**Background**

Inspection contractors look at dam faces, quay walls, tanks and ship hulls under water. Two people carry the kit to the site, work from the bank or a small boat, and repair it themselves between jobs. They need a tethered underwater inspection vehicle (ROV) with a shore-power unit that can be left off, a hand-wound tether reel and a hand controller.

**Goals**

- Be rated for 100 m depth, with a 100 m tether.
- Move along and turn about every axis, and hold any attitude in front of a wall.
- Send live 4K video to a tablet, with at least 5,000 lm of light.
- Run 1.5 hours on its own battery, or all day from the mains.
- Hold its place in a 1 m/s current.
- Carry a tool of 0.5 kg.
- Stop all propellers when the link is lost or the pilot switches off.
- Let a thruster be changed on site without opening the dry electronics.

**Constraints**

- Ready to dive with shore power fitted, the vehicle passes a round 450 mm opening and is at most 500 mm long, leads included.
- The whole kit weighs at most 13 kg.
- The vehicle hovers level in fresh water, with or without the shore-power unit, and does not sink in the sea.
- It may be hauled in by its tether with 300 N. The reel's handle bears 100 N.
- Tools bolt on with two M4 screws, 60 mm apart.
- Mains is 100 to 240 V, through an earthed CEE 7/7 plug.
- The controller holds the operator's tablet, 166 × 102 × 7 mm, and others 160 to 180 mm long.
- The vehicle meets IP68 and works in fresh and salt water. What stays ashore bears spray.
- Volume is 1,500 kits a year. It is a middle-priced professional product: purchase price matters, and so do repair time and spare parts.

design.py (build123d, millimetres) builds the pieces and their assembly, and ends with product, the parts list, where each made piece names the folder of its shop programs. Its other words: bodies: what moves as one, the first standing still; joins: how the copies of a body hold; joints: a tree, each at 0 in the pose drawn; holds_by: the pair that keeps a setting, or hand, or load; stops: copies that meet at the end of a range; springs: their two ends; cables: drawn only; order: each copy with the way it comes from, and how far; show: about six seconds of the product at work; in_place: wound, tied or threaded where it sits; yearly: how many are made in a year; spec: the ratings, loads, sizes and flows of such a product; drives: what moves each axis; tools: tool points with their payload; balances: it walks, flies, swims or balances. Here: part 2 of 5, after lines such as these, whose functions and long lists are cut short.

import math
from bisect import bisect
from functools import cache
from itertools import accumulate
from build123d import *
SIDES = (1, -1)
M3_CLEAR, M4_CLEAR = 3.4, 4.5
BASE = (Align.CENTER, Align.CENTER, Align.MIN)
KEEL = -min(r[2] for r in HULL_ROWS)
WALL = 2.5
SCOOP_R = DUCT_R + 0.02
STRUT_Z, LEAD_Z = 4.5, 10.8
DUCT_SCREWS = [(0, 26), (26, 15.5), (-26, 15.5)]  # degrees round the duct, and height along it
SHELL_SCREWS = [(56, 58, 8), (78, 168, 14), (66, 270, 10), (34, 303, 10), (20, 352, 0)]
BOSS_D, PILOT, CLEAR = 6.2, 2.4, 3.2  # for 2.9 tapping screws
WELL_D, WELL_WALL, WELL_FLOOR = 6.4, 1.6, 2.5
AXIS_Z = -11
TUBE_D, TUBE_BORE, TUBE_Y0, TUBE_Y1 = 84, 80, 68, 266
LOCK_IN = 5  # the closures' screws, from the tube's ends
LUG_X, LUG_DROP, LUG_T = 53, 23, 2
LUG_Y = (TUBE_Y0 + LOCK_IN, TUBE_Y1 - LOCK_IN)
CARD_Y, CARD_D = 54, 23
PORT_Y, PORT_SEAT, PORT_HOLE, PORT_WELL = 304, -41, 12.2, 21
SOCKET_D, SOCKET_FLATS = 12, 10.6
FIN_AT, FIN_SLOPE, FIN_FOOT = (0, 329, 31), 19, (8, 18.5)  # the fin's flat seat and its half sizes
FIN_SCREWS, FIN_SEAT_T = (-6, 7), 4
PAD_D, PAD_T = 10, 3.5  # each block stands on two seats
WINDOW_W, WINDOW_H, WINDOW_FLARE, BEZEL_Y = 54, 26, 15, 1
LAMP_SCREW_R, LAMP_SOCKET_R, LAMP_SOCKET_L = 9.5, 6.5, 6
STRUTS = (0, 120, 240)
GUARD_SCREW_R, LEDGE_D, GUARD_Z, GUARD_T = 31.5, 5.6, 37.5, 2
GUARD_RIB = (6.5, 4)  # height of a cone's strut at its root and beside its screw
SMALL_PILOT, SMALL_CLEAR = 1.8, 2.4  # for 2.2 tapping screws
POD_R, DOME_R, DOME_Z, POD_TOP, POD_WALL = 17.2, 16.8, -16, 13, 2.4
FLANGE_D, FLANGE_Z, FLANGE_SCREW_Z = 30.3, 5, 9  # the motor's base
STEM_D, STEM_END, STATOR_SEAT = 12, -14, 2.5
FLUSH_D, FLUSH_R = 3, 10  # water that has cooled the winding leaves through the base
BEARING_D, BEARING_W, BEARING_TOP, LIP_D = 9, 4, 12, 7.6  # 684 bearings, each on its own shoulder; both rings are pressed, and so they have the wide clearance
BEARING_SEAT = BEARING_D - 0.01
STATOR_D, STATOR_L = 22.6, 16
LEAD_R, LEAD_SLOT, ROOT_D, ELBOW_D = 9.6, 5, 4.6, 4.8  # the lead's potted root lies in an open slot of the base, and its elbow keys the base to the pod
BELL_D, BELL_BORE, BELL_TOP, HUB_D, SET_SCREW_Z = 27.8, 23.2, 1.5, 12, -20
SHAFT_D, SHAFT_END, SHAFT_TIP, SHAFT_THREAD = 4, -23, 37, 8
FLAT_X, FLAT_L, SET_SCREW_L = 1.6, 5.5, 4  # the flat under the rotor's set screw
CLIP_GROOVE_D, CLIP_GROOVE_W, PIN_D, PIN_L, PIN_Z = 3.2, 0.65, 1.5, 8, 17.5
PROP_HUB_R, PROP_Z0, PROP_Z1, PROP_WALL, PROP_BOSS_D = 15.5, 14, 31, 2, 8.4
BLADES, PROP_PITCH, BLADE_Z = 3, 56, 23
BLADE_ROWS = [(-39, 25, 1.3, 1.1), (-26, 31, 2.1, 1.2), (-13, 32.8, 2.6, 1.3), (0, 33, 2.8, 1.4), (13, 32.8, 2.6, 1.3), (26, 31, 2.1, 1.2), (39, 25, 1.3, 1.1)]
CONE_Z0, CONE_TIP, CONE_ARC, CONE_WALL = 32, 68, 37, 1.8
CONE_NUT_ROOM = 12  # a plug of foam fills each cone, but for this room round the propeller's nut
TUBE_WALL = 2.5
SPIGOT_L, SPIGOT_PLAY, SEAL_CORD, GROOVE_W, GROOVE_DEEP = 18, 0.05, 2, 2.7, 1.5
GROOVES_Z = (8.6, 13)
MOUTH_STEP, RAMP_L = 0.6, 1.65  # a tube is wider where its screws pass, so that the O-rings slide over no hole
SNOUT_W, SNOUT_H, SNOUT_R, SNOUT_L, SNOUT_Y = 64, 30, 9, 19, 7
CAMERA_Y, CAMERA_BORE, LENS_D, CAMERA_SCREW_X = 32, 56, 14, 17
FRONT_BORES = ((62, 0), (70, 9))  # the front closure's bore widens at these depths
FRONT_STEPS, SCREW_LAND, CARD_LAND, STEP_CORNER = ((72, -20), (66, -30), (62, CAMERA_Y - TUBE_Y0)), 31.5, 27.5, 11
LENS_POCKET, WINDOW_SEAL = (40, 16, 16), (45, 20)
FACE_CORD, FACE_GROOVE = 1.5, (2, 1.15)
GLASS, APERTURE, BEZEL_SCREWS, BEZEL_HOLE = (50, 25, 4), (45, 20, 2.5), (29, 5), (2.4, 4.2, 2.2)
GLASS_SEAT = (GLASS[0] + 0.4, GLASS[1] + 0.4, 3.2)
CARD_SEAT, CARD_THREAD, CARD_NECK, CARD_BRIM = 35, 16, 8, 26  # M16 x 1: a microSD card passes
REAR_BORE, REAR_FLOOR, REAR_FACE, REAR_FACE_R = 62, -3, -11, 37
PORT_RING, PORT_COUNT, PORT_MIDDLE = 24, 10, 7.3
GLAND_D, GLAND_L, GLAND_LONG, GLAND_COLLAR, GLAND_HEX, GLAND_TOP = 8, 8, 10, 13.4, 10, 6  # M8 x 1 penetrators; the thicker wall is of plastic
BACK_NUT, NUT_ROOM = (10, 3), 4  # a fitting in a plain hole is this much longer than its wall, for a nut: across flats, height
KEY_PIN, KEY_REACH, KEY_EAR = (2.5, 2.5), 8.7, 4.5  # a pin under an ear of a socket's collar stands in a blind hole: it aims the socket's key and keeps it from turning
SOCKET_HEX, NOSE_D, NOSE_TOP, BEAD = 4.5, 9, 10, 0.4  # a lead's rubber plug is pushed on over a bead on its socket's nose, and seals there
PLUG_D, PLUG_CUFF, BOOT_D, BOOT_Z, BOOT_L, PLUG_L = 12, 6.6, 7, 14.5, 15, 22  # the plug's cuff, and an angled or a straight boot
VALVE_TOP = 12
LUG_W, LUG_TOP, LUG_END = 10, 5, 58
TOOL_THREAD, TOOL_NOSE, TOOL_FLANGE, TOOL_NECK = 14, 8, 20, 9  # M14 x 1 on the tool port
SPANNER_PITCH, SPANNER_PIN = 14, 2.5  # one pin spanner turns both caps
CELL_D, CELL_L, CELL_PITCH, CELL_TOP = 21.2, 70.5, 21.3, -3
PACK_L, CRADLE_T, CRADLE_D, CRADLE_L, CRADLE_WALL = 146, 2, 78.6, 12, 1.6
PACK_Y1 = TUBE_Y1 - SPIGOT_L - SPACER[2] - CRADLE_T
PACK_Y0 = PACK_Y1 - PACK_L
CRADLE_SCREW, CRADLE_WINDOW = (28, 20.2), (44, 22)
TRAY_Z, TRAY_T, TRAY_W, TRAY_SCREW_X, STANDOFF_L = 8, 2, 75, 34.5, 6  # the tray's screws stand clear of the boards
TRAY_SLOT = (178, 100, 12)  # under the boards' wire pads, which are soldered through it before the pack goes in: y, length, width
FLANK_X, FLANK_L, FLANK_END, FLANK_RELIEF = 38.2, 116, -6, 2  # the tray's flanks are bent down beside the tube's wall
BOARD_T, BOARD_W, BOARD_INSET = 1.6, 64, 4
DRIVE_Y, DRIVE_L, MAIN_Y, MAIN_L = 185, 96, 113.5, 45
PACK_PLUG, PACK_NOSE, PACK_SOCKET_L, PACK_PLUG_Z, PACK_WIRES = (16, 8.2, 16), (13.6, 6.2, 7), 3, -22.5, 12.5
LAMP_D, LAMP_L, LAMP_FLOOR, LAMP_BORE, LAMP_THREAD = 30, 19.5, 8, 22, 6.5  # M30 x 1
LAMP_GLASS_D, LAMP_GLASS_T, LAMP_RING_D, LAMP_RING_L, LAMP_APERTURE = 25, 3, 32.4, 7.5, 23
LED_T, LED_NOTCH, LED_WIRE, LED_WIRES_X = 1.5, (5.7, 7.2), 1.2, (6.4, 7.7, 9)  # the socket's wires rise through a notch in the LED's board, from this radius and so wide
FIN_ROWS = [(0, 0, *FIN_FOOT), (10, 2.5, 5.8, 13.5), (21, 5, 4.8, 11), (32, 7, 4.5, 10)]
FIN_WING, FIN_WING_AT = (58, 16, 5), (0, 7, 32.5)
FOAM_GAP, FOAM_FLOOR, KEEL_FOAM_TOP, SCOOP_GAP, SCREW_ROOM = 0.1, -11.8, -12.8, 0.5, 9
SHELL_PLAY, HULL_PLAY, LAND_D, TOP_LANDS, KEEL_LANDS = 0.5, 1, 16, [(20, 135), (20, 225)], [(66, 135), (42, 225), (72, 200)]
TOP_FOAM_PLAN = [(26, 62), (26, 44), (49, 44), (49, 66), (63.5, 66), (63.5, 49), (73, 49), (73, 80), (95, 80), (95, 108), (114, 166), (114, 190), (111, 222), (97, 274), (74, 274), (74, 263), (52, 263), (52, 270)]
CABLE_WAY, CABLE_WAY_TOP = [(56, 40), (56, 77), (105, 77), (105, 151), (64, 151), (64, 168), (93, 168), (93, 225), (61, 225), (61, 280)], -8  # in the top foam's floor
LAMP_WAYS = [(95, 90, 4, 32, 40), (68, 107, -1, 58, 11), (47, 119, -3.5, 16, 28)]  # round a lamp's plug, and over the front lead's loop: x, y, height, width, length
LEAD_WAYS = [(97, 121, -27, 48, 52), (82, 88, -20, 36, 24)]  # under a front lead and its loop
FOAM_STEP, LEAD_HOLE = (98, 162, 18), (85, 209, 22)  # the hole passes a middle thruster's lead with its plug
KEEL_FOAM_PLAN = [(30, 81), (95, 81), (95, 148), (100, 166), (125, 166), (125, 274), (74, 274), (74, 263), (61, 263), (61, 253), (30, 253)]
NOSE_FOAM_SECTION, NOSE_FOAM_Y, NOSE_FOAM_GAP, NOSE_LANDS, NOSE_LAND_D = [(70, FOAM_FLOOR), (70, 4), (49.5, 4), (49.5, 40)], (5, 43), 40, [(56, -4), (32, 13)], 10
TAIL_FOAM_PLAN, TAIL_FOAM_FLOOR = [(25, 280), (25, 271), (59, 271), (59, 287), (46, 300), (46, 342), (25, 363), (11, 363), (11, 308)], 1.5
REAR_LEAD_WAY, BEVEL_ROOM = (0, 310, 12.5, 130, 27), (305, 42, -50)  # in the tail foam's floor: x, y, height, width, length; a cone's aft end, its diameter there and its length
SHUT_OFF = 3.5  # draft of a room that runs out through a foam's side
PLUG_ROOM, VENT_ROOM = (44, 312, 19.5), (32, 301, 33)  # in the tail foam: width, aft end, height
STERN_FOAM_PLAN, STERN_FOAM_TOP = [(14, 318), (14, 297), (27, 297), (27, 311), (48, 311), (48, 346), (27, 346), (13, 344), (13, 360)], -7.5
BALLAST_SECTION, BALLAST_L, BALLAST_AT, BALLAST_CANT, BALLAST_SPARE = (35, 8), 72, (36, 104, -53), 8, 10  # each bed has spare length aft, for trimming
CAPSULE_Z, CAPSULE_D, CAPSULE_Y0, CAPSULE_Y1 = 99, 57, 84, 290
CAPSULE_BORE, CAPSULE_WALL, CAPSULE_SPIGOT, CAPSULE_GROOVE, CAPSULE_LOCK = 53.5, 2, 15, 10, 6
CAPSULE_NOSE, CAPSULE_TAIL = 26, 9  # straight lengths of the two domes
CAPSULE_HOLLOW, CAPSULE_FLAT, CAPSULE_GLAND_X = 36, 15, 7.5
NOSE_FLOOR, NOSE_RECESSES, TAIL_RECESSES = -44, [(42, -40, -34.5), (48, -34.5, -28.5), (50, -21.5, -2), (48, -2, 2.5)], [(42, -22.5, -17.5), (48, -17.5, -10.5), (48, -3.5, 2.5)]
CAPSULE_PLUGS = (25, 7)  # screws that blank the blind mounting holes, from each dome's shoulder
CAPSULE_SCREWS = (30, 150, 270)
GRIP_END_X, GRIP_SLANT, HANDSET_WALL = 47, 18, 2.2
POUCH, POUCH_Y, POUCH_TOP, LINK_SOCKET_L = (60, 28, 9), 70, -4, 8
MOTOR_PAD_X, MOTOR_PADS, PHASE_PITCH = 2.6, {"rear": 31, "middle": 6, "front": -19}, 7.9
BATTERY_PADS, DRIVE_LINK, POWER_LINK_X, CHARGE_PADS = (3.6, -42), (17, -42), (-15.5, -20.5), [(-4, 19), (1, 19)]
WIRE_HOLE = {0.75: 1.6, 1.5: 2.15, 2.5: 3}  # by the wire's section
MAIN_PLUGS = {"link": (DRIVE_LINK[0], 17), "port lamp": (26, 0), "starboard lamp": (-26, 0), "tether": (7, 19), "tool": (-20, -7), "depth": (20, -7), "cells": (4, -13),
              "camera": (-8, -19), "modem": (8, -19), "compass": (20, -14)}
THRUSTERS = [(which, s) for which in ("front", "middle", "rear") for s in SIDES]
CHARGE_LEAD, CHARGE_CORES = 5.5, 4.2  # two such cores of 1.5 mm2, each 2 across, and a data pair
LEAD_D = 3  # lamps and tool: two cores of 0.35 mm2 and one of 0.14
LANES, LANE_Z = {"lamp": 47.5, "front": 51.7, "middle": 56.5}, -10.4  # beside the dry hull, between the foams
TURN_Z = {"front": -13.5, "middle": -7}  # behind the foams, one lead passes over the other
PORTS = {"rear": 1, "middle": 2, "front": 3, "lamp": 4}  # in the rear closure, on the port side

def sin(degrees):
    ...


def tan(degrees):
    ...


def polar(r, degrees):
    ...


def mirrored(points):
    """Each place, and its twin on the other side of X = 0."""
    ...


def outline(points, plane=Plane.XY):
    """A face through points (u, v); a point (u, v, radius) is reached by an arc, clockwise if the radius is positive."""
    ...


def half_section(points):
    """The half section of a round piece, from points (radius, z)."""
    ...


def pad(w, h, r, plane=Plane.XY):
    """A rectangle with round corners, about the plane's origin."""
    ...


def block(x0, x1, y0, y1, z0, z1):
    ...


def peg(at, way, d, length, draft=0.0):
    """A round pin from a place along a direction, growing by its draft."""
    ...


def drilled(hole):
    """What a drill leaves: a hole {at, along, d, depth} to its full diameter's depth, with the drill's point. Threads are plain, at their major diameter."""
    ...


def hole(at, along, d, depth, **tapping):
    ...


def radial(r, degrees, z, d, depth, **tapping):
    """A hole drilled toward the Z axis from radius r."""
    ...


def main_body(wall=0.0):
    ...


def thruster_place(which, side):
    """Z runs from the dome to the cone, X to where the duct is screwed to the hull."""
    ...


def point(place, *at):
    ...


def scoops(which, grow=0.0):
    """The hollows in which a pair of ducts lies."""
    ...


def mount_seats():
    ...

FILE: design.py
def motor_base_contours():
    outside = [(STEM_D / 2 - 0.4, STEM_END), (STEM_D / 2 - 0.02, STEM_END + 0.4), (STEM_D / 2 - 0.02, STATOR_SEAT), (STEM_D / 2 + 1, STATOR_SEAT), (STEM_D / 2 + 1, FLANGE_Z),
               (FLANGE_D / 2 - 0.3, FLANGE_Z), (FLANGE_D / 2, FLANGE_Z + 0.3), (FLANGE_D / 2, POD_TOP)]
    r, low, high = BEARING_SEAT / 2, STEM_END + BEARING_W, BEARING_TOP - BEARING_W
    inside = [(r + 0.3, STEM_END), (r, STEM_END + 0.3), (r, low), (LIP_D / 2, low), (LIP_D / 2, high), (r, high), (r, POD_TOP - 0.3), (r + 0.3, POD_TOP)]
    return outside, inside


def motor_base_holes():
    return [*(hole((*polar(FLUSH_R, a), POD_TOP), (0, 0, -1), FLUSH_D, POD_TOP - FLANGE_Z + 0.5) for a in STRUTS[1:]),
            *(radial(FLANGE_D / 2, a + 60, FLANGE_SCREW_Z, 2.05, 7, tap=2.5, tap_depth=5.5) for a in STRUTS)]


def turned(outside, inside):
    """The half section between an outer and an inner contour that start at the same end."""
    back = [(*a[:2], *(-r for r in b[2:])) for a, b in zip(inside, [*inside[1:], ()])]
    return half_section([*outside, *back[::-1]])


def make_motor_base():
    with BuildPart() as base:
        revolve(turned(*motor_base_contours()), Axis.Z)
        with BuildSketch(Plane.XY.offset(FLANGE_Z)):
            SlotCenterPoint((FLANGE_D / 2, 0), (LEAD_R, 0), LEAD_SLOT)
        extrude(amount=POD_TOP - FLANGE_Z, mode=Mode.SUBTRACT)
        add([drilled(h) for h in motor_base_holes()], mode=Mode.SUBTRACT)
    return base.part


def shaft_holes():
    return [radial(SHAFT_D / 2, 0, PIN_Z, PIN_D, SHAFT_D + 0.5)]


def make_propeller_shaft():
    with BuildPart() as shaft:
        with Locations((0, 0, SHAFT_END)):
            Cylinder(SHAFT_D / 2, SHAFT_TIP - SHAFT_END, align=BASE)
        chamfer(shaft.edges().filter_by(GeomType.CIRCLE), 0.5)
        with BuildSketch(Plane.XY.offset(BEARING_TOP)):  # groove of a DIN 6799 clip
            Circle(SHAFT_D)
            Circle(CLIP_GROOVE_D / 2, mode=Mode.SUBTRACT)
        extrude(amount=CLIP_GROOVE_W, mode=Mode.SUBTRACT)
        add(block(FLAT_X, SHAFT_D, -SHAFT_D, SHAFT_D, SHAFT_END, SHAFT_END + FLAT_L), mode=Mode.SUBTRACT)
        add([drilled(h) for h in shaft_holes()], mode=Mode.SUBTRACT)
    return shaft.part


def make_stator():
    """A wound stack, potted in epoxy, with the root of its lead."""
    with BuildPart() as stator:
        with BuildSketch(Plane.XY.offset(STATOR_SEAT)):
            Circle(STATOR_D / 2)
            Circle(STEM_D / 2, mode=Mode.SUBTRACT)
        extrude(amount=-STATOR_L)
        chamfer(stator.edges().filter_by(GeomType.CIRCLE).group_by(SortBy.RADIUS)[-1], 0.6)
        with BuildSketch(Plane.XY.offset(STATOR_SEAT)):  # between the twelve teeth
            with PolarLocations(STATOR_D / 2, 12, 15):
                Rectangle(1.2, 1.2)
        extrude(amount=-STATOR_L, mode=Mode.SUBTRACT)
        add(peg((LEAD_R, 0, BELL_TOP + 0.4), (0, 0, 1), ROOT_D, POD_TOP - BELL_TOP))
        add(peg((LEAD_R, 0, LEAD_Z), (1, 0, 0), ELBOW_D, POD_R - LEAD_R))
    return stator.part


def make_rotor():
    """A steel bell with fourteen sleeved magnets, and a hub for a set screw."""
    floor = STEM_END - 1
    with BuildPart() as rotor:
        revolve(half_section([(SHAFT_D / 2 + 0.01, SHAFT_END), (HUB_D / 2, SHAFT_END), (HUB_D / 2, floor - 2), (BELL_D / 2 - 1, floor - 2), (BELL_D / 2, floor - 1), (BELL_D / 2, BELL_TOP), (BELL_BORE / 2, BELL_TOP),
                              (BELL_BORE / 2, floor), (2.75, floor), (2.75, STEM_END), (SHAFT_D / 2 + 0.01, STEM_END)]), Axis.Z)
        with Locations((0, 0, floor)), PolarLocations(8.5, 6, 30):
            Cylinder(2, 5, mode=Mode.SUBTRACT)
        add(peg((0, 0, SET_SCREW_Z), (1, 0, 0), 3, HUB_D), mode=Mode.SUBTRACT)
    return rotor.part


def helical(rows, hand):
    """A loft through upright sections (degrees, inner radius, outer radius, heights under and over the helix at each) that climb with the pitch."""
    wires = []
    for a, r0, r1, (under0, over0), (under1, over1) in rows:
        z = BLADE_Z + hand * PROP_PITCH * a / 360
        wires.append(Wire.make_polygon([(*polar(r, a), z + h) for r, h in ((r0, under0), (r1, under1), (r1, over1), (r0, over0))]))
    return Solid.make_loft(wires)


def under_blades(hand):
    """All below a surface that climbs along the middle of each blade and ramps back between the blades."""
    inner, outer, floor, sweep = PROP_HUB_R - PROP_WALL / 2, 80, -20, BLADE_ROWS[-1][0] + 3
    stations = [(a, BLADE_Z + hand * PROP_PITCH * climb / 360) for a, climb in [*((a, a) for a in range(-sweep, sweep + 1, 12)), (360 // BLADES - sweep, -sweep)]]
    sector = Solid.make_loft([Wire.make_polygon([(*polar(r, a), z) for r, z in ((inner, floor), (outer, floor), (outer, top), (inner, top))]) for a, top in stations], ruled=True)
    return peg((0, 0, floor), (0, 0, 1), 2 * inner + 0.4, PROP_Z1 - 1 - floor).fuse(*(Rot(0, 0, 60 + 360 * k / BLADES) * sector for k in range(BLADES)))


def propeller_holes():
    return [hole((0, 0, PROP_Z1), (0, 0, -1), SHAFT_D + 0.1, PROP_Z1 - PROP_Z0)]


def propeller(hand, drill):
    blade = helical([(a, PROP_HUB_R - 1.2, tip, (-root / 2, root / 2), (-thin / 2, thin / 2)) for a, tip, root, thin in BLADE_ROWS], hand)
    web, inner, boss, high = PROP_Z1 - 2.5, PROP_HUB_R - PROP_WALL - 0.3, PROP_BOSS_D / 2, PROP_Z1 - PROP_Z0
    with BuildPart() as prop:
        add(peg((0, 0, PROP_Z0), (0, 0, 1), 2 * PROP_HUB_R, high, -0.7) - under_blades(hand))  # the hub has its draft both ways from the parting
        add(peg((0, 0, PROP_Z1), (0, 0, -1), 2 * PROP_HUB_R, high, -0.7) & under_blades(hand))
        revolve(half_section([(0, PROP_Z0), (0, PROP_Z1), (1.5, PROP_Z1), (1.7, PIN_Z - 2), (boss - 0.2, PIN_Z - 2), (boss, web), (inner, web), (inner + 0.25, PROP_Z0)]), Axis.Z, mode=Mode.SUBTRACT)
        add([Rot(0, 0, 60 + 360 * k / BLADES) * blade for k in range(BLADES)])
        add(block(-boss - 1, boss + 1, -PIN_D / 2 - 0.05, PIN_D / 2 + 0.05, PROP_Z0, PIN_Z + PIN_D / 2), mode=Mode.SUBTRACT)  # slot for the drive pin
        if drill:
            add([drilled(h) for h in propeller_holes()], mode=Mode.SUBTRACT)
    return prop.part


def make_right_hand_propeller(drill=True):
    return propeller(1, drill)


def make_left_hand_propeller(drill=True):
    return propeller(-1, drill)


def cone_inside(gap=0.0):
    """From the tip to the mouth."""
    r, z = PROP_HUB_R - CONE_WALL - gap, CONE_TIP - 3 - gap
    return [(0, z), (0.8, z), (r - 0.1, GUARD_Z + GUARD_T, CONE_ARC), (r + 0.1, CONE_Z0)]


def make_cone_foam():
    with BuildPart() as foam:
        revolve(half_section([*cone_inside(FOAM_GAP), (0, CONE_Z0)]), Axis.Z)
        add(peg((0, 0, GUARD_Z + GUARD_T), (0, 0, -1), CONE_NUT_ROOM, 10, 1.5), mode=Mode.SUBTRACT)
    return foam.part


def make_tail_cone():
    top = GUARD_Z + GUARD_T
    with BuildPart() as cone:
        with BuildSketch(Plane.XY.offset(GUARD_Z)):
            with PolarLocations(GUARD_SCREW_R, len(STRUTS)):
                Rectangle(GUARD_SCREW_R - PROP_HUB_R + 1, 3, align=(Align.MAX, Align.CENTER))
                Circle(LEDGE_D / 2 - 0.1)
                Circle(SMALL_CLEAR / 2, mode=Mode.SUBTRACT)
        extrude(amount=GUARD_T)
        ends = [Wire.make_polygon([(r, s * (1.5 - h * tan(3)), top + h) for s, h in ((1, 0), (1, high - GUARD_T), (-1, high - GUARD_T), (-1, 0))]) for r, high in zip((PROP_HUB_R - 1, GUARD_SCREW_R - 2.4), GUARD_RIB)]
        add([Rot(0, 0, a) * Solid.make_loft(ends, ruled=True) for a in STRUTS])
        wall = [(PROP_HUB_R - 0.15, CONE_Z0), (PROP_HUB_R, GUARD_Z), (PROP_HUB_R - 0.1, top + 0.5), (0.8, CONE_TIP, -CONE_ARC), (0, CONE_TIP), *cone_inside()]
        revolve(Rot(0, 0, 60) * half_section(wall), Axis.Z)
    return cone.part


def mouth_depth(lock):
    return lock + M3_CLEAR / 2 + 0.2


def grooved_spigot(bore, length, grooves, lock):
    """From the shoulder to the lead-in, with the land for the screws and the O-ring grooves."""
    r, root, land = bore / 2 - SPIGOT_PLAY, bore / 2 - GROOVE_DEEP, mouth_depth(lock) - 0.2
    return [(r + MOUTH_STEP, 0), (r + MOUTH_STEP, land), (r, land + RAMP_L), *(p for z in grooves for p in ((r, z), (root, z), (root, z + GROOVE_W), (r, z + GROOVE_W))), (r, length - 1), (r - 0.4, length)]


def tube_contours(d, bore, wall, length, seal, lock):
    """A tube with a wide mouth, a 20 degree lead-in and a seal bore at each end."""
    mouth, raw, deep = bore / 2 + MOUTH_STEP, d / 2 - wall, mouth_depth(lock)
    inside = [(mouth + 0.3, 0), (mouth, 0.3), (mouth, deep), (bore / 2, deep + RAMP_L), (bore / 2, seal), (raw, seal + RAMP_L)]
    return [(d / 2, 0), (d / 2, length)], inside + [(r, length - z) for r, z in inside[::-1]]


def pressure_tube_contours():
    return tube_contours(TUBE_D, TUBE_BORE, TUBE_WALL, TUBE_Y1 - TUBE_Y0, SPIGOT_L + 1, LOCK_IN)


def pressure_tube_holes():
    return [radial(TUBE_D / 2, a, y - TUBE_Y0, M3_CLEAR, TUBE_WALL + 0.5) for a in (0, 180) for y in LUG_Y]


def make_pressure_tube():
    with BuildPart() as tube:
        revolve(Rot(0, 0, 270) * turned(*pressure_tube_contours()), Axis.Z)
        add([drilled(h) for h in pressure_tube_holes()], mode=Mode.SUBTRACT)
    return tube.part


def lock_holes():
    return [radial(TUBE_BORE / 2 + MOUTH_STEP - SPIGOT_PLAY, a, LOCK_IN, 2.5, 6.8, tap=3, tap_depth=5.6) for a in (0, 180)]


def front_closure_contours():
    face, floor, r = SNOUT_Y - TUBE_Y0, CAMERA_Y - TUBE_Y0, SNOUT_W / 2 + 1
    outside = [(r, face), (r, face + SNOUT_L), (TUBE_D / 2, -12), (TUBE_D / 2, 0), *grooved_spigot(TUBE_BORE, SPIGOT_L, GROOVES_Z, LOCK_IN)]
    (d0, z0), (d1, z1) = FRONT_BORES
    room = [(CAMERA_BORE / 2, floor), (CAMERA_BORE / 2, z0), (d0 / 2, z0), (d0 / 2, z1), (d1 / 2, z1), (d1 / 2, SPIGOT_L - 0.5), (d1 / 2 + 0.5, SPIGOT_L)]
    return outside, [(LENS_D / 2 + 0.5, face), (LENS_D / 2 + 0.5, floor), *room]


def front_step(d, grow=0.0):
    """The outline of a milled step in the front closure, grown all round."""
    x, y = SCREW_LAND - STEP_CORNER, STEP_CORNER - CARD_LAND
    within = Face(Wire.make_circle(d / 2 - STEP_CORNER)) & outline([(-x, y), (x, y), (x, d), (-x, d)])
    return within.face().outer_wire().offset_2d(STEP_CORNER + grow)


def bezel_screws():
    return [(s * BEZEL_SCREWS[0], k * BEZEL_SCREWS[1]) for s in SIDES for k in SIDES]


def bezel_holes():
    return [hole((x, y, SNOUT_Y - TUBE_Y0), (0, 0, 1), 1.6, 7, tap=2, tap_depth=5.5) for x, y in bezel_screws()]


def camera_holes():
    return [hole((s * CAMERA_SCREW_X, 0, CAMERA_Y - TUBE_Y0), (0, 0, -1), 2.5, 6.5, tap=3, tap_depth=5) for s in SIDES]


def gland_holes(places, length=GLAND_L):
    """M8 x 1, through a wall as thick as a penetrator's thread is long."""
    return [hole(at, (0, 0, 1), GLAND_D - 1, length + 4, tap=GLAND_D, tap_depth=length + 2, pitch=1) for at in places]


def nut_hole(at, wall):
    """Plain, for a fitting with a back nut."""
    return hole(at, (0, 0, 1), GLAND_D + 0.1, wall + 1)


def key_hole(at, along=(0, 0, 1)):
    return hole(at, along, KEY_PIN[0] + 0.1, KEY_PIN[1] + 0.5)

def make_front_closure():
    face = Plane.XY.offset(SNOUT_Y - TUBE_Y0)
    port = (0, -CARD_SEAT, CARD_Y - TUBE_Y0)
    with BuildPart() as closure:
        revolve(Rot(0, 0, 90) * turned(*front_closure_contours()), Axis.Z)
        for d, z in FRONT_STEPS:
            extrude(Pos(0, 0, z) * Face(front_step(d)), SPIGOT_L - z, dir=(0, 0, 1), mode=Mode.SUBTRACT)
        with BuildSketch(face):  # the snout
            Circle(TUBE_D / 2)
            RectangleRounded(SNOUT_W, SNOUT_H, SNOUT_R, mode=Mode.SUBTRACT)
        extrude(amount=SNOUT_L, mode=Mode.SUBTRACT)
        with BuildSketch(face):  # clears the lens's view
            SlotOverall(*LENS_POCKET[:2])
        extrude(amount=LENS_POCKET[2], mode=Mode.SUBTRACT)
        with BuildSketch(face):  # groove of the window's seal
            SlotOverall(*(v + FACE_GROOVE[0] for v in WINDOW_SEAL))
            SlotOverall(*(v - FACE_GROOVE[0] for v in WINDOW_SEAL), mode=Mode.SUBTRACT)
        extrude(amount=FACE_GROOVE[1], mode=Mode.SUBTRACT)
        add([peg(port, (0, -1, 0), CARD_D + 1, 10), peg(port, (0, 1, 0), CARD_THREAD + 2 * FACE_GROOVE[0], FACE_GROOVE[1]), peg(port, (0, 1, 0), CARD_THREAD, 12)], mode=Mode.SUBTRACT)  # card port
        add([drilled(h) for h in lock_holes() + bezel_holes() + camera_holes()], mode=Mode.SUBTRACT)
    return closure.part


def rear_closure_contours():
    outside = [(REAR_FACE_R, REAR_FACE), (TUBE_D / 2, REAR_FLOOR), (TUBE_D / 2, 0), *grooved_spigot(TUBE_BORE, SPIGOT_L, GROOVES_Z, LOCK_IN)]
    return outside, [(0, REAR_FACE), (0, REAR_FLOOR), (REAR_BORE / 2, REAR_FLOOR), (REAR_BORE / 2, SPIGOT_L - 0.5), (REAR_BORE / 2 + 0.5, SPIGOT_L)]


def rear_ports():
    """The ring, from the top toward port, then the two in the middle."""
    return [polar(PORT_RING, 90 - 360 * k / PORT_COUNT) for k in range(PORT_COUNT)] + [(0, PORT_MIDDLE), (0, -PORT_MIDDLE)]


def port_of(which, side):
    return PORTS[which] * side % PORT_COUNT


def socket_aim(which, side):
    """In the closure's face: a motor socket's pin, and so its plug's boot, points to its lead's lane, or else outward."""
    x, up = rear_ports()[port_of(which, side)]
    return (Vector(side * LANES[which] - x, TURN_Z[which] - AXIS_Z - up) if which in LANES else Vector(x, up)).normalized()


def tapped_ports():
    return [(*at, REAR_FACE) for k, at in enumerate(rear_ports()) if k not in [port_of(*t) for t in THRUSTERS]]


def rear_closure_holes():
    sockets = [(Vector(*rear_ports()[port_of(*t)], REAR_FACE), socket_aim(*t)) for t in THRUSTERS]
    return [*lock_holes(), *(hole((x, y, SPIGOT_L), (0, 0, -1), 2.5, 7, tap=3, tap_depth=5.5) for x, y in mirrored([CRADLE_SCREW])),
            *gland_holes(tapped_ports()), *(nut_hole(at, GLAND_L) for at, aim in sockets), *(key_hole(at + aim * KEY_REACH) for at, aim in sockets)]


def make_rear_closure():
    with BuildPart() as closure:
        revolve(Rot(0, 0, 90) * turned(*rear_closure_contours()), Axis.Z)
        add([drilled(h) for h in rear_closure_holes()], mode=Mode.SUBTRACT)
    return closure.part


def make_window_bezel():
    """Z runs forward from the face that bears on the snout."""
    thick = SNOUT_Y - BEZEL_Y
    with BuildPart() as bezel:
        extrude(pad(SNOUT_W, SNOUT_H, SNOUT_R), thick)
        extrude(pad(*GLASS_SEAT), GLASS[2], mode=Mode.SUBTRACT)
        extrude(pad(*APERTURE), thick, mode=Mode.SUBTRACT)
        with Locations(*[(x, y, thick) for x, y in bezel_screws()]):
            CounterBoreHole(BEZEL_HOLE[0] / 2, BEZEL_HOLE[1] / 2, BEZEL_HOLE[2])
    return bezel.part


def make_window_glass():
    with BuildPart() as glass:
        extrude(pad(GLASS[0], GLASS[1], 3), GLASS[2])
    return glass.part


def make_window_seal():
    """An O-ring as it lies in the snout's groove."""
    with BuildPart() as seal:
        with BuildSketch() as groove:
            SlotOverall(*WINDOW_SEAL)
        with BuildSketch(Plane.YZ):
            with Locations((WINDOW_SEAL[1] / 2, 0)):
                Circle(FACE_CORD / 2)
        sweep(seal.pending_faces[-1], groove.sketch.face().outer_wire())
    return seal.part


def card_cap_contours():
    """Z runs up from the face that seals on the closure."""
    foot, r = CARD_SEAT - AXIS_Z - KEEL, CARD_THREAD / 2
    outside = [(r - 0.7, CARD_NECK), (r, CARD_NECK - 0.7), (r, 3), (r - 0.7, 3), (r - 0.7, 1), (r, 1), (r, 0), (CARD_D / 2, 0), (CARD_D / 2, foot + 2.5), (CARD_BRIM / 2, foot + 2.5), (CARD_BRIM / 2, foot + 0.5), (CARD_BRIM / 2 - 0.5, foot)]
    return outside, [(6, CARD_NECK), (6, foot + 7), (0, foot + 7 - 6 / tan(70)), (0, foot)]


def spanner_holes(contours):
    """Blind, in a cap's outer face."""
    return [hole((s * SPANNER_PITCH / 2, 0, contours[0][-1][1]), (0, 0, 1), SPANNER_PIN, 2) for s in SIDES]


def make_card_cap():
    with BuildPart() as cap:
        revolve(turned(*card_cap_contours()), Axis.Z)
        add([drilled(h) for h in spanner_holes(card_cap_contours())], mode=Mode.SUBTRACT)
    return cap.part


def port_cap_contours():
    """Z runs up from the rim that bears on the port's flange; an O-ring in the rim keeps the contacts dry."""
    foot, r, bore = -PORT_SEAT + 3 - KEEL, TOOL_FLANGE / 2, TOOL_THREAD / 2
    recess = [(bore + FACE_GROOVE[0], 0), (bore + FACE_GROOVE[0], -FACE_GROOVE[1]), (bore, -FACE_GROOVE[1])]
    outside = [(r - 0.2, 0), (r, -0.2), (r, foot + 2.5), (r + 1.5, foot + 2.5), (r + 1.5, foot + 0.5), (r + 1, foot)]
    return outside, [*recess, (bore, -TOOL_NOSE - 2), (bore - 0.5, -TOOL_NOSE - 2), (bore - 0.5, -TOOL_NOSE - 4.5), (0, -TOOL_NOSE - 4.5 - (bore - 0.5) / tan(70)), (0, foot)]


def make_port_cap():
    with BuildPart() as cap:
        revolve(turned(*port_cap_contours()), Axis.Z)
        add([drilled(h) for h in spanner_holes(port_cap_contours())], mode=Mode.SUBTRACT)
    return cap.part


def make_hull_lug():
    """Stands on z = 0 with its back at x = 0."""
    t, reach, high = LUG_T, LUG_END - TUBE_D / 2, LUG_DROP + LUG_TOP
    with BuildPart() as lug:
        extrude(outline([(reach, 0), (2 * t, 0), (0, 2 * t, 2 * t), (0, high), (t, high), (t, 2 * t), (2 * t, t, -t), (reach, t)], Plane.XZ), LUG_W / 2, both=True)
        add([peg((0, 0, LUG_DROP), (1, 0, 0), M3_CLEAR, t), peg((LUG_X - TUBE_D / 2, 0, 0), (0, 0, 1), M3_CLEAR, t)], mode=Mode.SUBTRACT)
    return lug.part


def cell_places():
    low = CELL_TOP - CELL_PITCH * sin(60)
    return [(k * CELL_PITCH, CELL_TOP) for k in (-1, 0, 1)] + [(s * CELL_PITCH / 2, low) for s in SIDES]


def pack_outline(grow):
    """Round the outer cells."""
    (x0, y0), (x1, y1), r = cell_places()[2], cell_places()[3], CELL_D / 2 + grow
    dx, dy = polar(r, -30)
    return outline([(-x0, y0 + r, r), (x0, y0 + r), (x0 + dx, y0 + dy, r), (x1 + dx, y1 + dy), (x1, y1 - r, r), (-x1, y1 - r), (-x1 - dx, y1 + dy, r), (-x0 - dx, y0 + dy)])


def keyed_outline(w, h, z=0.0):
    """Of an XT60, with its two cut corners."""
    cut = h / 3
    return outline([(-w / 2, -h / 2), (w / 2 - cut, -h / 2), (w / 2, cut - h / 2), (w / 2, h / 2 - cut), (w / 2 - cut, h / 2), (-w / 2, h / 2)], Plane.XY.offset(z))


def make_battery_pack():
    """Nine 21700 cells between end boards; the protection board takes the tenth place. Its only outlet is a socket with sleeved contacts."""
    end = (PACK_L - 2 * CELL_L) / 3
    with BuildPart() as pack:
        for k in range(3):
            extrude(Pos(0, 0, k * (CELL_L + end)) * pack_outline(0), end, dir=(0, 0, 1))
        places = [(x, y, end + k * (CELL_L + end)) for k in range(2) for x, y in cell_places()]
        with Locations(*places[:6], *places[7:]):
            Cylinder(CELL_D / 2 - 0.1, CELL_L, align=BASE)
        with Locations(places[6]):
            Box(CELL_D - 4, 8, CELL_L, align=BASE)
        for (w, h, _), length in ((PACK_PLUG, PACK_SOCKET_L), (PACK_NOSE, PACK_SOCKET_L + PACK_NOSE[2])):
            extrude(Pos(0, PACK_PLUG_Z) * keyed_outline(w, h, PACK_L), length, dir=(0, 0, 1))
    return pack.part


def make_pack_plug():
    """Z runs from its mouth; it grips the socket's nose."""
    w, h, deep = PACK_NOSE
    with BuildPart() as plug:
        extrude(keyed_outline(*PACK_PLUG[:2]), PACK_PLUG[2], dir=(0, 0, 1))
        extrude(keyed_outline(w - 0.04, h - 0.04), deep + 0.2, dir=(0, 0, 1), mode=Mode.SUBTRACT)
    return plug.part


def cradle_holes():
    return [hole((s * TRAY_SCREW_X, TRAY_Z, CRADLE_L / 2), (0, -1, 0), SMALL_PILOT, 6) for s in SIDES]


def make_battery_cradle(drill=True):
    """Z runs from the floor's inner face along the pack."""
    with BuildPart() as cradle:
        extrude(pack_outline(0.25 + CRADLE_WALL), CRADLE_L, dir=(0, 0, 1), taper=0.6)
        for s in SIDES:  # ears under the tray
            extrude(Pos(s * (TRAY_SCREW_X - 1), TRAY_Z - 2.5) * pad(8, 5.2, 0.5), CRADLE_L, taper=0.6)
        extrude(pack_outline(0.1), CRADLE_L, dir=(0, 0, 1), taper=-0.6, mode=Mode.SUBTRACT)
        opening = [(TRAY_SCREW_X - 6, CELL_TOP + 6), (TRAY_SCREW_X - 6, TRAY_Z + 0.04), (40, TRAY_Z + 0.04), (40, 20)]
        extrude(outline([*opening, *((-x, y) for x, y in opening[::-1])]), CRADLE_L, dir=(0, 0, 1), taper=-0.55, mode=Mode.SUBTRACT)
        with BuildSketch():
            Circle(CRADLE_D / 2)
            with Locations((0, TRAY_Z + TRAY_T)):  # cables pass here
                Trapezoid(CRADLE_WINDOW[0] + 4, CRADLE_WINDOW[1], 70, align=(Align.CENTER, Align.MIN), mode=Mode.SUBTRACT)
            with Locations(*mirrored([CRADLE_SCREW])):
                Circle(1.7, mode=Mode.SUBTRACT)
            with Locations((0, PACK_PLUG_Z)):  # the pack's socket passes here
                RectangleRounded(PACK_PLUG[0] + 1.5, PACK_PLUG[1] + 1.5, 1, mode=Mode.SUBTRACT)
        extrude(amount=-CRADLE_T)
        if drill:
            add([drilled(h) for h in cradle_holes()], mode=Mode.SUBTRACT)
    return cradle.part


def board_holes(length):
    return [(s * (BOARD_W / 2 - BOARD_INSET), k * (length / 2 - BOARD_INSET)) for s in SIDES for k in SIDES]


def standoff_places():
    return [(x, middle + y) for middle, length in ((DRIVE_Y, DRIVE_L), (MAIN_Y, MAIN_L)) for x, y in board_holes(length)]


def tray_screws():
    return mirrored([(TRAY_SCREW_X, PACK_Y0 + CRADLE_L / 2), (TRAY_SCREW_X, PACK_Y1 - CRADLE_L / 2)])


def tray_flat(reach):
    """The tray in plan; its flanks go out to reach."""
    middle, root = (PACK_Y0 + PACK_Y1) / 2, FLANK_X - 2 * TRAY_T
    with BuildSketch() as flat:
        with Locations((0, PACK_Y0 + 0.5)):
            RectangleRounded(TRAY_W, PACK_L - 2.5, 2, align=(Align.CENTER, Align.MIN))
        with Locations(*mirrored([(root + 4, middle)])):
            Rectangle(10, FLANK_L + 2 * FLANK_RELIEF, mode=Mode.SUBTRACT)
        with Locations(*mirrored([((root - 2 + reach) / 2, middle)])):
            Rectangle(reach - root + 2, FLANK_L)
        with Locations(*standoff_places()):
            Circle(2.1, mode=Mode.SUBTRACT)
        with Locations(*tray_screws()):
            Circle(SMALL_CLEAR / 2, mode=Mode.SUBTRACT)
        with Locations((0, TRAY_SLOT[0])):
            RectangleRounded(TRAY_SLOT[2], TRAY_SLOT[1], 2, mode=Mode.SUBTRACT)
    return flat.sketch


def make_tray():
    """Drawn at its place along the vehicle, on z = 0."""
    t, root, end = TRAY_T, FLANK_X - 2 * TRAY_T, FLANK_END - TRAY_Z
    flank = outline([(root, t), (FLANK_X, -t, 2 * t), (FLANK_X, end), (FLANK_X - t, end), (FLANK_X - t, -t), (root, 0, -t)], Plane.XZ.offset(-(PACK_Y0 + PACK_Y1) / 2))
    with BuildPart() as tray:
        extrude(tray_flat(root), t)
        for side in (flank, flank.mirror(Plane.YZ)):
            extrude(side, FLANK_L / 2, both=True)
    return tray.part


def bare_board(w, length, holes, wires=()):
    with BuildPart() as board:
        with BuildSketch():
            RectangleRounded(w, length, 2)
            with Locations(*holes):
                Circle(1.6, mode=Mode.SUBTRACT)
            for size, places in wires:
                with Locations(*places):
                    Circle(WIRE_HOLE[size] / 2, mode=Mode.SUBTRACT)
        extrude(amount=BOARD_T)
    return board.part


def make_drive_board():
    phases = mirrored([(MOTOR_PAD_X, y + k * PHASE_PITCH) for y in MOTOR_PADS.values() for k in (-1, 0, 1)])
    return bare_board(BOARD_W, DRIVE_L, board_holes(DRIVE_L), [(0.75, phases), (1.5, [(x, DRIVE_LINK[1]) for x in POWER_LINK_X]), (2.5, mirrored([BATTERY_PADS]))])


def make_main_board():
    return bare_board(BOARD_W, MAIN_L, board_holes(MAIN_L), [(1.5, [*CHARGE_PADS, *((x, MAIN_PLUGS["link"][1]) for x in POWER_LINK_X)])])


def make_slab(w, length, thick):
    """A strip of gap pad before it is squeezed, or a potted module."""
    with BuildPart() as slab:
        Box(w, length, thick, align=BASE)
    return slab.part


def make_camera():
    """Z runs aft from the face of its mounting plate."""
    with BuildPart() as camera:
        with BuildSketch():
            RectangleRounded(2 * CAMERA_SCREW_X + 8, 26, 3)
            with Locations(*mirrored([(CAMERA_SCREW_X, 0)])):
                Circle(1.7, mode=Mode.SUBTRACT)
        extrude(amount=2)
        extrude(pad(26, 26, 2), 12)
        for z in (15, 21):  # sensor and processor boards
            extrude(pad(26, 34, 2, Plane.XY.offset(z)), 1.6)
        extrude(pad(18, 18, 1), 24)
        front = SNOUT_Y + 0.6 - CAMERA_Y
        revolve(half_section([(0, 0), (LENS_D / 2 - 1, 0), (LENS_D / 2 - 1, front + 7), (LENS_D / 2, front + 7), (LENS_D / 2, front + 1.5), (LENS_D / 2 - 1, front + 1.5), (0, front, 13)]), Axis.Z)
    return camera.part


def lamp_body_contours():
    r, seat_z, relief = LAMP_D / 2, LAMP_L - LAMP_GLASS_T, LAMP_L - LAMP_THREAD
    gland = LAMP_GLASS_D / 2 + FACE_GROOVE[1]
    outside = [(r - 0.4, LAMP_L), (r, LAMP_L - 0.4), (r, relief), (r - 0.7, relief), (r - 0.7, relief - 2), (r, relief - 2), (r, 0)]
    return outside, [(gland, LAMP_L), (gland, LAMP_L - 2), (LAMP_GLASS_D / 2 + 0.05, LAMP_L - 2), (LAMP_GLASS_D / 2 + 0.05, seat_z), (LAMP_BORE / 2, seat_z), (LAMP_BORE / 2, LAMP_FLOOR), (0, LAMP_FLOOR), (0, 0)]


def lamp_body_holes():
    return [*gland_holes([(LAMP_SOCKET_R, 0, 0)], LAMP_FLOOR), *(hole((0, s * LAMP_SCREW_R, 0), (0, 0, 1), 2.5, 6.3, tap=3, tap_depth=5.3) for s in SIDES)]


def make_lamp_body():
    with BuildPart() as lamp:
        revolve(turned(*lamp_body_contours()), Axis.Z)
        add([drilled(h) for h in lamp_body_holes()], mode=Mode.SUBTRACT)
    return lamp.part


def lamp_ring_contours():
    r, back, front = LAMP_D / 2, LAMP_L + 2 - LAMP_RING_L, LAMP_L + 2
    outside = [(LAMP_RING_D / 2 - 0.3, back), (LAMP_RING_D / 2, back + 0.3), (LAMP_RING_D / 2, front - 0.8), (LAMP_RING_D / 2 - 0.8, front)]
    return outside, [(r, back), (r, LAMP_L - 1.8), (r + 0.1, LAMP_L - 1.8), (r + 0.1, LAMP_L), (LAMP_APERTURE / 2, LAMP_L), (LAMP_APERTURE / 2, LAMP_L + 0.8), (LAMP_APERTURE / 2 + 1.2, front)]


def make_lamp_ring():
    with BuildPart() as ring:
        revolve(turned(*lamp_ring_contours()), Axis.Z)
    return ring.part


def make_lamp_glass():
    with BuildPart() as glass:
        Cylinder(LAMP_GLASS_D / 2, LAMP_GLASS_T, align=BASE)
    return glass.part


def make_lamp_led():
    """Its pads lie on the front, on both sides of the notch."""
    start, w = LED_NOTCH
    with BuildPart() as led:
        Cylinder(LAMP_BORE / 2 - 0.5, LED_T, align=BASE)
        extrude(Pos(start + LAMP_BORE / 2, 0) * pad(LAMP_BORE, w, 0.5), LED_T, mode=Mode.SUBTRACT)
        Cylinder(4, 2.3, align=BASE)
    return led.part


def make_lamp_reflector():
    high, r = LAMP_L - LAMP_GLASS_T - LAMP_FLOOR - LED_T, LAMP_BORE / 2 - 0.05
    with BuildPart() as reflector:
        revolve(half_section([(4.2, 0), (5.6, 0), (r, high - 1), (r, high), (r - 0.4, high)]), Axis.Z)
    return reflector.part


def fin_holes():
    return [hole((0, y, 0), (0, 0, 1), 3.3, 10, tap=4, tap_depth=8.5) for y in FIN_SCREWS]


def make_tail_fin(drill=True):
    with BuildPart() as wing:
        Sphere(1, rotation=(0, 90, 0))
        scale(by=FIN_WING)
    with BuildPart() as fin:
        for z, rake, thick, chord in FIN_ROWS:
            with BuildSketch(Plane((0, rake, z))):
                Ellipse(thick, chord)
        loft()
        add(Pos(FIN_WING_AT) * Rot(FIN_SLOPE, 0, 0) * wing.part)
        if drill:
            add([drilled(h) for h in fin_holes()], mode=Mode.SUBTRACT)
    return fin.part


def both_halves(half, z):
    """A level face, from the plan of its port half."""
    return outline([*half, *((-x, y) for x, y in half[::-1])], Plane.XY.offset(z))


def well_room():
    """Round the middle pair of shell screws."""
    return [peg((x, y, FOAM_FLOOR - 2), (0, 0, way), WELL_D + 2 * WELL_WALL + 2, 60, 1.5) for x, y, z in mirrored(SHELL_SCREWS[1:2]) for way in SIDES]


def lug_room():
    return [peg((s * TUBE_D / 2, y, AXIS_Z + LUG_TOP + HULL_PLAY), (0, 0, -1), LUG_W + 4, 8, 1.5) for s in SIDES for y in LUG_Y]


def foam_pocket(side, x, y, z, w, length, opens, draft=2):
    """A drafted pocket whose floor lies at z; it opens up or, with -1, down."""
    ends = [Pos(side * x, y, z + opens * h) * pad(w + 2 * h * tan(draft), length + 2 * h * tan(draft), 3 + h * tan(draft)).outer_wire() for h in (0, 25)]
    return Solid.make_loft(ends, ruled=True)


def cable_ways():
    return [Solid.extrude_taper(both_halves(CABLE_WAY, FOAM_FLOOR - 1), (0, 0, CABLE_WAY_TOP - FOAM_FLOOR + 1), 3), *(foam_pocket(s, *way, -1) for way in LAMP_WAYS for s in SIDES)]


def lead_ways(side):
    return [foam_pocket(side, *way, 1) for way in LEAD_WAYS]


def hull_seat():
    return peg((0, 0, AXIS_Z), (0, 1, 0), TUBE_D + 2 * HULL_PLAY, 400)


def glue_lands(places, way):
    """They reach up or, with -1, down to a glue line's thickness from the shell."""
    return [peg((x, y, way * 30), (0, 0, way), LAND_D, 35, -3) & main_body(WALL + FOAM_GAP) for x, y in places]


@cache
def make_top_foam():
    with BuildPart() as foam:
        extrude(both_halves(TOP_FOAM_PLAN, FOAM_FLOOR), 70, dir=(0, 0, 1), taper=1.5)
        add(main_body(WALL + SHELL_PLAY), mode=Mode.INTERSECT)
        add(glue_lands(mirrored(TOP_LANDS), 1))
        add([hull_seat(), *scoops("front", WALL + SCOOP_GAP), *scoops("middle", WALL + SCOOP_GAP)], mode=Mode.SUBTRACT)
        add([*well_room(), *(peg((x, y, z - 8), (0, 0, 1), PAD_D + 2, 20, 1.5) for x, y, z in mount_seats())], mode=Mode.SUBTRACT)
        heads = [point(thruster_place(*t), *polar(SCOOP_R + WALL + 0.5, a), z) for t in THRUSTERS[:4] for a, z in DUCT_SCREWS]
        add([peg(at - (0, 0, 4), (0, 0, 1), SCREW_ROOM, 30, 1.5) for at in heads], mode=Mode.SUBTRACT)
        with BuildSketch(Plane.XY.offset(FOAM_STEP[2])):  # no thin ridge between the scoops
            with Locations(*mirrored([FOAM_STEP[:2]])):
                RectangleRounded(60, 60, 4)
        extrude(amount=60, taper=-1.5, mode=Mode.SUBTRACT)
        add([*lug_room(), *cable_ways(), *(peg((x, y, FOAM_FLOOR - 1), (0, 0, 1), d, 60, 1.5) for x, y, d in mirrored([LEAD_HOLE]))], mode=Mode.SUBTRACT)
    return foam.part


def ballast_place(side):
    """The middle of a rod's forward end."""
    x, y, z = BALLAST_AT
    return Pos(side * x, y, z) * Rot(0, -side * BALLAST_CANT, 0)


def ballast_bed(side):
    """A drafted rebate in a keel foam's underside."""
    (w, thick), length = BALLAST_SECTION, BALLAST_L + BALLAST_SPARE
    roof = Pos(0, length / 2, thick / 2 + FOAM_GAP) * Face.make_rect(w + 2 * FOAM_GAP, length + 2 * FOAM_GAP)
    return ballast_place(side) * Solid.extrude_taper(roof, (0, 0, -2 * thick), -1.5)


def keel_foam(side):
    with BuildPart() as foam:
        extrude(outline([(side * x, y) for x, y in KEEL_FOAM_PLAN], Plane.XY.offset(KEEL_FOAM_TOP)), KEEL + KEEL_FOAM_TOP, dir=(0, 0, -1), taper=1.5)
        add(main_body(WALL + SHELL_PLAY), mode=Mode.INTERSECT)
        add(glue_lands([(side * x, y) for x, y in KEEL_LANDS], -1))
        add([hull_seat(), *well_room(), ballast_bed(side), *lead_ways(side)], mode=Mode.SUBTRACT)
    return foam.part


@cache
def make_port_foam():
    return keel_foam(1)


@cache
def make_starboard_foam():
    return keel_foam(-1)


def cone_room(y, d, length, draft):
    """About the dry hull's axis. It widens from y aft or, with a negative length, forward."""
    return peg((0, y, AXIS_Z), (0, math.copysign(1, length), 0), d, abs(length), draft)


def front_cone():
    """Sizes of the room round the front closure's cone."""
    (r0, z0), (r1, z1) = front_closure_contours()[0][1:3]
    return TUBE_Y0 + z0 - HULL_PLAY, 2 * (r0 + HULL_PLAY), z1 - z0, math.degrees(math.atan2(r1 - r0, z1 - z0))


def snout_rooms():
    """Round the snout, and over the cone, where the foam would be too thin."""
    start, d, length, draft = front_cone()
    aft = lambda y, z: Plane((0, y, z), (1, 0, 0), (0, 1, 0))
    sections = [pad(SNOUT_W + 2 * HULL_PLAY, SNOUT_H + 2 * HULL_PLAY, SNOUT_R + HULL_PLAY, aft(BEZEL_Y, AXIS_Z)), Face.make_rect(NOSE_FOAM_GAP, NOSE_FOAM_GAP, aft(start, AXIS_Z + d / 2))]
    return [Solid.extrude_taper(section, (0, length, 0), -SHUT_OFF) for section in sections]


@cache
def make_nose_foam():
    """Over and beside the snout, in the nose fairing; the flooding slots under it stay open."""
    y0, y1 = NOSE_FOAM_Y
    with BuildPart() as foam:
        add(main_body(WALL + SHELL_PLAY))
        add([peg((x, y1, z), (0, -1, 0), NOSE_LAND_D + 2, y1, -1.5) & main_body(WALL + FOAM_GAP) for x, z in mirrored(NOSE_LANDS)])
        extrude(outline([*NOSE_FOAM_SECTION, *((-x, z) for x, z in NOSE_FOAM_SECTION[::-1])], Plane.XZ.offset(-y1)), y1 - y0, dir=(0, -1, 0), taper=1.5, mode=Mode.INTERSECT)
        add([cone_room(*front_cone()), *snout_rooms()], mode=Mode.SUBTRACT)
    return foam.part


def rear_cone():
    """Sizes of the room round the rear closure's bevel."""
    return *BEVEL_ROOM, math.degrees(math.atan2(TUBE_D / 2 - REAR_FACE_R, REAR_FLOOR - REAR_FACE))


def plug_rooms():
    """Round the rear closure's plugs and the rear thrusters' leads."""
    w, y, z = PLUG_ROOM
    return [foam_pocket(1, 0, y - 20, z, w, 40, -1, SHUT_OFF), foam_pocket(1, *REAR_LEAD_WAY, -1, SHUT_OFF)]


@cache
def make_tail_foam():
    """Over the plugs, in the upper shell; the fin's screws stay in reach."""
    w, y, z = VENT_ROOM
    with BuildPart() as foam:
        extrude(both_halves(TAIL_FOAM_PLAN, TAIL_FOAM_FLOOR), 45, dir=(0, 0, 1), taper=1.5)
        add(main_body(WALL + FOAM_GAP), mode=Mode.INTERSECT)
        add([cone_room(*rear_cone()), *plug_rooms(), foam_pocket(1, 0, y - 20, z, w, 40, 1)], mode=Mode.SUBTRACT)  # through the last, air reaches the vents
        add([peg((x, y, 0), (0, 0, 1), BOSS_D + 2, 30, 1.5) for x, y, z in mirrored(SHELL_SCREWS[4:])], mode=Mode.SUBTRACT)
        with BuildSketch(Plane.XY.offset(TAIL_FOAM_FLOOR - 1)):  # round the bosses and their gussets
            with Locations(*mirrored([SHELL_SCREWS[3][:2]])):
                SlotOverall(23, 8, rotation=90)
        extrude(amount=45, taper=-1.5, mode=Mode.SUBTRACT)
    return foam.part


@cache
def make_stern_foam():
    """Behind the tool port, in the lower shell."""
    with BuildPart() as foam:
        extrude(both_halves(STERN_FOAM_PLAN, STERN_FOAM_TOP), 45, dir=(0, 0, -1), taper=1.5)
        add(main_body(WALL + FOAM_GAP), mode=Mode.INTERSECT)
        add(scoops("rear", WALL + SCOOP_GAP), mode=Mode.SUBTRACT)
    return foam.part


def make_ballast_rod():
    """Y runs aft from its forward end."""
    with BuildPart() as rod:
        Box(BALLAST_SECTION[0], BALLAST_L, BALLAST_SECTION[1], align=(Align.CENTER, Align.MIN, Align.CENTER))
    return rod.part


def key_ear(reach, thick, length=KEY_PIN[1]):
    """An ear along X on a collar's face, and its pin."""
    return [Solid.extrude(Pos(reach - KEY_EAR / 4, 0) * pad(1.5 * KEY_EAR, KEY_EAR, 2), (0, 0, thick)), peg((reach, 0, 0), (0, 0, -1), KEY_PIN[0], length)]


def beaded_nose(lift=0.0):
    """From the root of a socket's nose to its tip: neck, bead and lead-in."""
    r, z = NOSE_D / 2, SOCKET_HEX + lift
    return [(r - BEAD, z), (r - BEAD, z + 2), (r, z + 2.5), (r, z + 3.3), (r - 0.7, NOSE_TOP + lift), (0, NOSE_TOP + lift)]


def gland(bore=0, jacket=0, top=GLAND_TOP, length=GLAND_L, hexagon=GLAND_TOP, nose=GLAND_D, keyed=False):
    """An M8 x 1 fitting: a hexagon on a round collar, which has an O-ring's recess on z = 0, and the thread below. A thick cable's jacket ends in the head."""
    with BuildPart() as fitting:
        with BuildSketch():
            RegularPolygon(GLAND_HEX / 2, 6, major_radius=False)
        extrude(amount=hexagon)
        Cylinder(GLAND_COLLAR / 2, 2.5, align=BASE)
        if keyed:
            add(key_ear(KEY_REACH, 2.5))
        Cylinder(GLAND_D / 2 + FACE_GROOVE[0] - 0.2, FACE_GROOVE[1], align=BASE, mode=Mode.SUBTRACT)
        with Locations((0, 0, -length)):
            Cylinder(GLAND_D / 2, length + hexagon, align=BASE)
        if top > hexagon:
            add(peg((0, 0, hexagon), (0, 0, 1), nose, top - hexagon))
        if bore:
            Hole(bore / 2)
        if jacket:
            add(peg((0, 0, 0), (0, 0, 1), jacket, top), mode=Mode.SUBTRACT)
    return fitting.part


def make_penetrator():
    return gland(LEAD_D)


def make_tether_penetrator():
    return gland(CHARGE_CORES, CHARGE_LEAD)

def make_capsule_penetrator():
    return gland(CHARGE_CORES, CHARGE_LEAD, length=GLAND_LONG + NUT_ROOM)


def make_depth_sensor():
    return gland(top=GLAND_TOP + 1)


def make_test_plug():
    """A relief valve; the hull is tested by vacuum with its cap off."""
    return gland(top=VALVE_TOP, nose=NOSE_D)


def make_lead_socket(length, keyed=False):
    with BuildPart() as socket:
        add(gland(top=SOCKET_HEX, length=length, hexagon=SOCKET_HEX, keyed=keyed))
        revolve(half_section([(0, SOCKET_HEX), *beaded_nose()]), Axis.Z)
    return socket.part


def make_capsule_socket():
    """Takes the same plug as the tail's socket."""
    return gland(top=GLAND_TOP + 7.5, length=GLAND_LONG + NUT_ROOM, nose=SOCKET_D, keyed=True)


def make_lead_plug(angled):
    """About the seat of its socket; an angled boot points along X."""
    foot, top = SOCKET_HEX + 0.1, SOCKET_HEX + 0.1 + PLUG_CUFF
    body = [(NOSE_D / 2, BOOT_Z + BOOT_D / 2 + 0.4), (0, BOOT_Z + BOOT_D / 2 + 0.4)] if angled else [(NOSE_D / 2, BOOT_Z), (BOOT_D / 2, PLUG_L), (0, PLUG_L)]
    with BuildPart() as plug:
        revolve(half_section([*beaded_nose()[:0:-1], (NOSE_D / 2 - BEAD, foot + 0.5), (NOSE_D / 2, foot), (PLUG_D / 2, foot), (PLUG_D / 2, top), (NOSE_D / 2, top), *body]), Axis.Z)
        if angled:
            add(peg((0, 0, BOOT_Z), (1, 0, 0), BOOT_D, BOOT_L))
    return plug.part


def make_tether_socket(wall=WALL, length=12):
    """Z runs out from the outer face; the flats of its neck lie between the shells."""
    with BuildPart() as socket:
        with Locations((0, 0, -wall - 0.1)):
            Cylinder(SOCKET_D / 2, wall + 0.1, align=BASE)
            Box(SOCKET_FLATS, 20, 10, align=BASE, mode=Mode.INTERSECT)
        revolve(half_section([(0, 0), (8.5, 0), (8.5, 2.5), (6, 2.5), (6, 10), (0, 10)]), Axis.Z)
        revolve(half_section([(0, -wall - 0.1), (7.5, -wall - 0.1), (7.5, -wall - 2), (4.5, -wall - 2), (3.5, -length), (0, -length)]), Axis.Z)
    return socket.part


def make_link_socket():
    return make_tether_socket(HANDSET_WALL + 0.2, LINK_SOCKET_L)


def make_tether_plug_ring():
    with BuildPart() as ring:
        revolve(half_section([(6, 2.5), (7, 2.5), (7.8, 3.5), (7.8, 13), (7, 14), (7, 17), (4.5, 17), (4.5, 10), (6, 10)]), Axis.Z)
        with Locations((0, 0, 8.25)), PolarLocations(8, 18):
            Box(1, 1, 9.5, mode=Mode.SUBTRACT)
    return ring.part


def make_tether_plug_boot():
    with BuildPart() as boot:
        revolve(half_section([(0, 10), (4.5, 10), (4.5, 17), (6.8, 17), (6.8, 31), (5, 33), (3.8, 45), (0, 45)]), Axis.Z)
    return boot.part


def make_tool_port():
    """Z runs up through the shell from the flange's seat. Its neck has two flats, and its lead plugs on above them."""
    with BuildPart() as port:
        Cylinder(SOCKET_D / 2, TOOL_NECK, align=BASE)
        Box(SOCKET_FLATS, 20, TOOL_NECK, align=BASE, mode=Mode.INTERSECT)
        revolve(half_section([*beaded_nose(TOOL_NECK - SOCKET_HEX)[::-1], (NOSE_D / 2 - BEAD, 0), (TOOL_FLANGE / 2, 0), (TOOL_FLANGE / 2, -3), (TOOL_THREAD / 2, -3), (TOOL_THREAD / 2, -3 - TOOL_NOSE), (4.5, -3 - TOOL_NOSE), (4.5, -4), (0, -4)]), Axis.Z)
    return port.part


def capsule_tube_contours():
    return tube_contours(CAPSULE_D, CAPSULE_BORE, CAPSULE_WALL, CAPSULE_Y1 - CAPSULE_Y0, CAPSULE_SPIGOT + 1, CAPSULE_LOCK)


def capsule_tube_holes():
    return [radial(CAPSULE_D / 2, a, z, M3_CLEAR, CAPSULE_WALL + 0.5) for a in CAPSULE_SCREWS for z in (CAPSULE_LOCK, CAPSULE_Y1 - CAPSULE_Y0 - CAPSULE_LOCK)]


def make_capsule_tube():
    with BuildPart() as tube:
        revolve(turned(*capsule_tube_contours()), Axis.Z)
        add([drilled(h) for h in capsule_tube_holes()], mode=Mode.SUBTRACT)
    return tube.part


def dome_contours(straight, flat):
    """Z runs into the tube from the shoulder."""
    r, hollow = CAPSULE_D / 2, CAPSULE_HOLLOW / 2
    tip = -straight - math.sqrt(r * r - flat * flat)
    floor = tip + GLAND_LONG if flat else NOSE_FLOOR
    outside = [(flat, tip), (r, -straight, -r), (r, 0), *grooved_spigot(CAPSULE_BORE, CAPSULE_SPIGOT, [CAPSULE_GROOVE], CAPSULE_LOCK)]
    return outside, [(0, tip), (0, floor), (hollow, floor), (hollow, CAPSULE_SPIGOT - 0.5), (hollow + 0.5, CAPSULE_SPIGOT)]


def dome_holes(plug):
    """All are wet, so all are blind."""
    return [*(radial(CAPSULE_BORE / 2 + MOUTH_STEP - SPIGOT_PLAY, a, CAPSULE_LOCK, 2.5, 6.8, tap=3, tap_depth=5.8) for a in CAPSULE_SCREWS),
            *(radial(CAPSULE_D / 2, a, -plug, 2.5, 6.8, tap=3, tap_depth=5.8) for a in (90, 270))]


def make_capsule_nose():
    with BuildPart() as dome:
        revolve(turned(*dome_contours(CAPSULE_NOSE, 0)), Axis.Z)
        add([peg((0, 0, z0), (0, 0, 1), d, z1 - z0) for d, z0, z1 in NOSE_RECESSES], mode=Mode.SUBTRACT)
        add([drilled(h) for h in dome_holes(CAPSULE_PLUGS[0])], mode=Mode.SUBTRACT)
    return dome.part


def capsule_gland_places():
    return [(s * CAPSULE_GLAND_X, 0, dome_contours(CAPSULE_TAIL, CAPSULE_FLAT)[0][0][1]) for s in SIDES]


def capsule_tail_holes():
    """The socket's pin stands under it."""
    x, y, z = capsule_gland_places()[1]
    return [*dome_holes(CAPSULE_PLUGS[1]), *(nut_hole(at, GLAND_LONG) for at in capsule_gland_places()), key_hole((x, y - KEY_REACH, z))]


def make_capsule_tail():
    with BuildPart() as dome:
        revolve(turned(*dome_contours(CAPSULE_TAIL, CAPSULE_FLAT)), Axis.Z)
        add([peg((0, 0, z0), (0, 0, 1), d, z1 - z0) for d, z0, z1 in TAIL_RECESSES], mode=Mode.SUBTRACT)
        add([drilled(h) for h in capsule_tail_holes()], mode=Mode.SUBTRACT)
    return dome.part
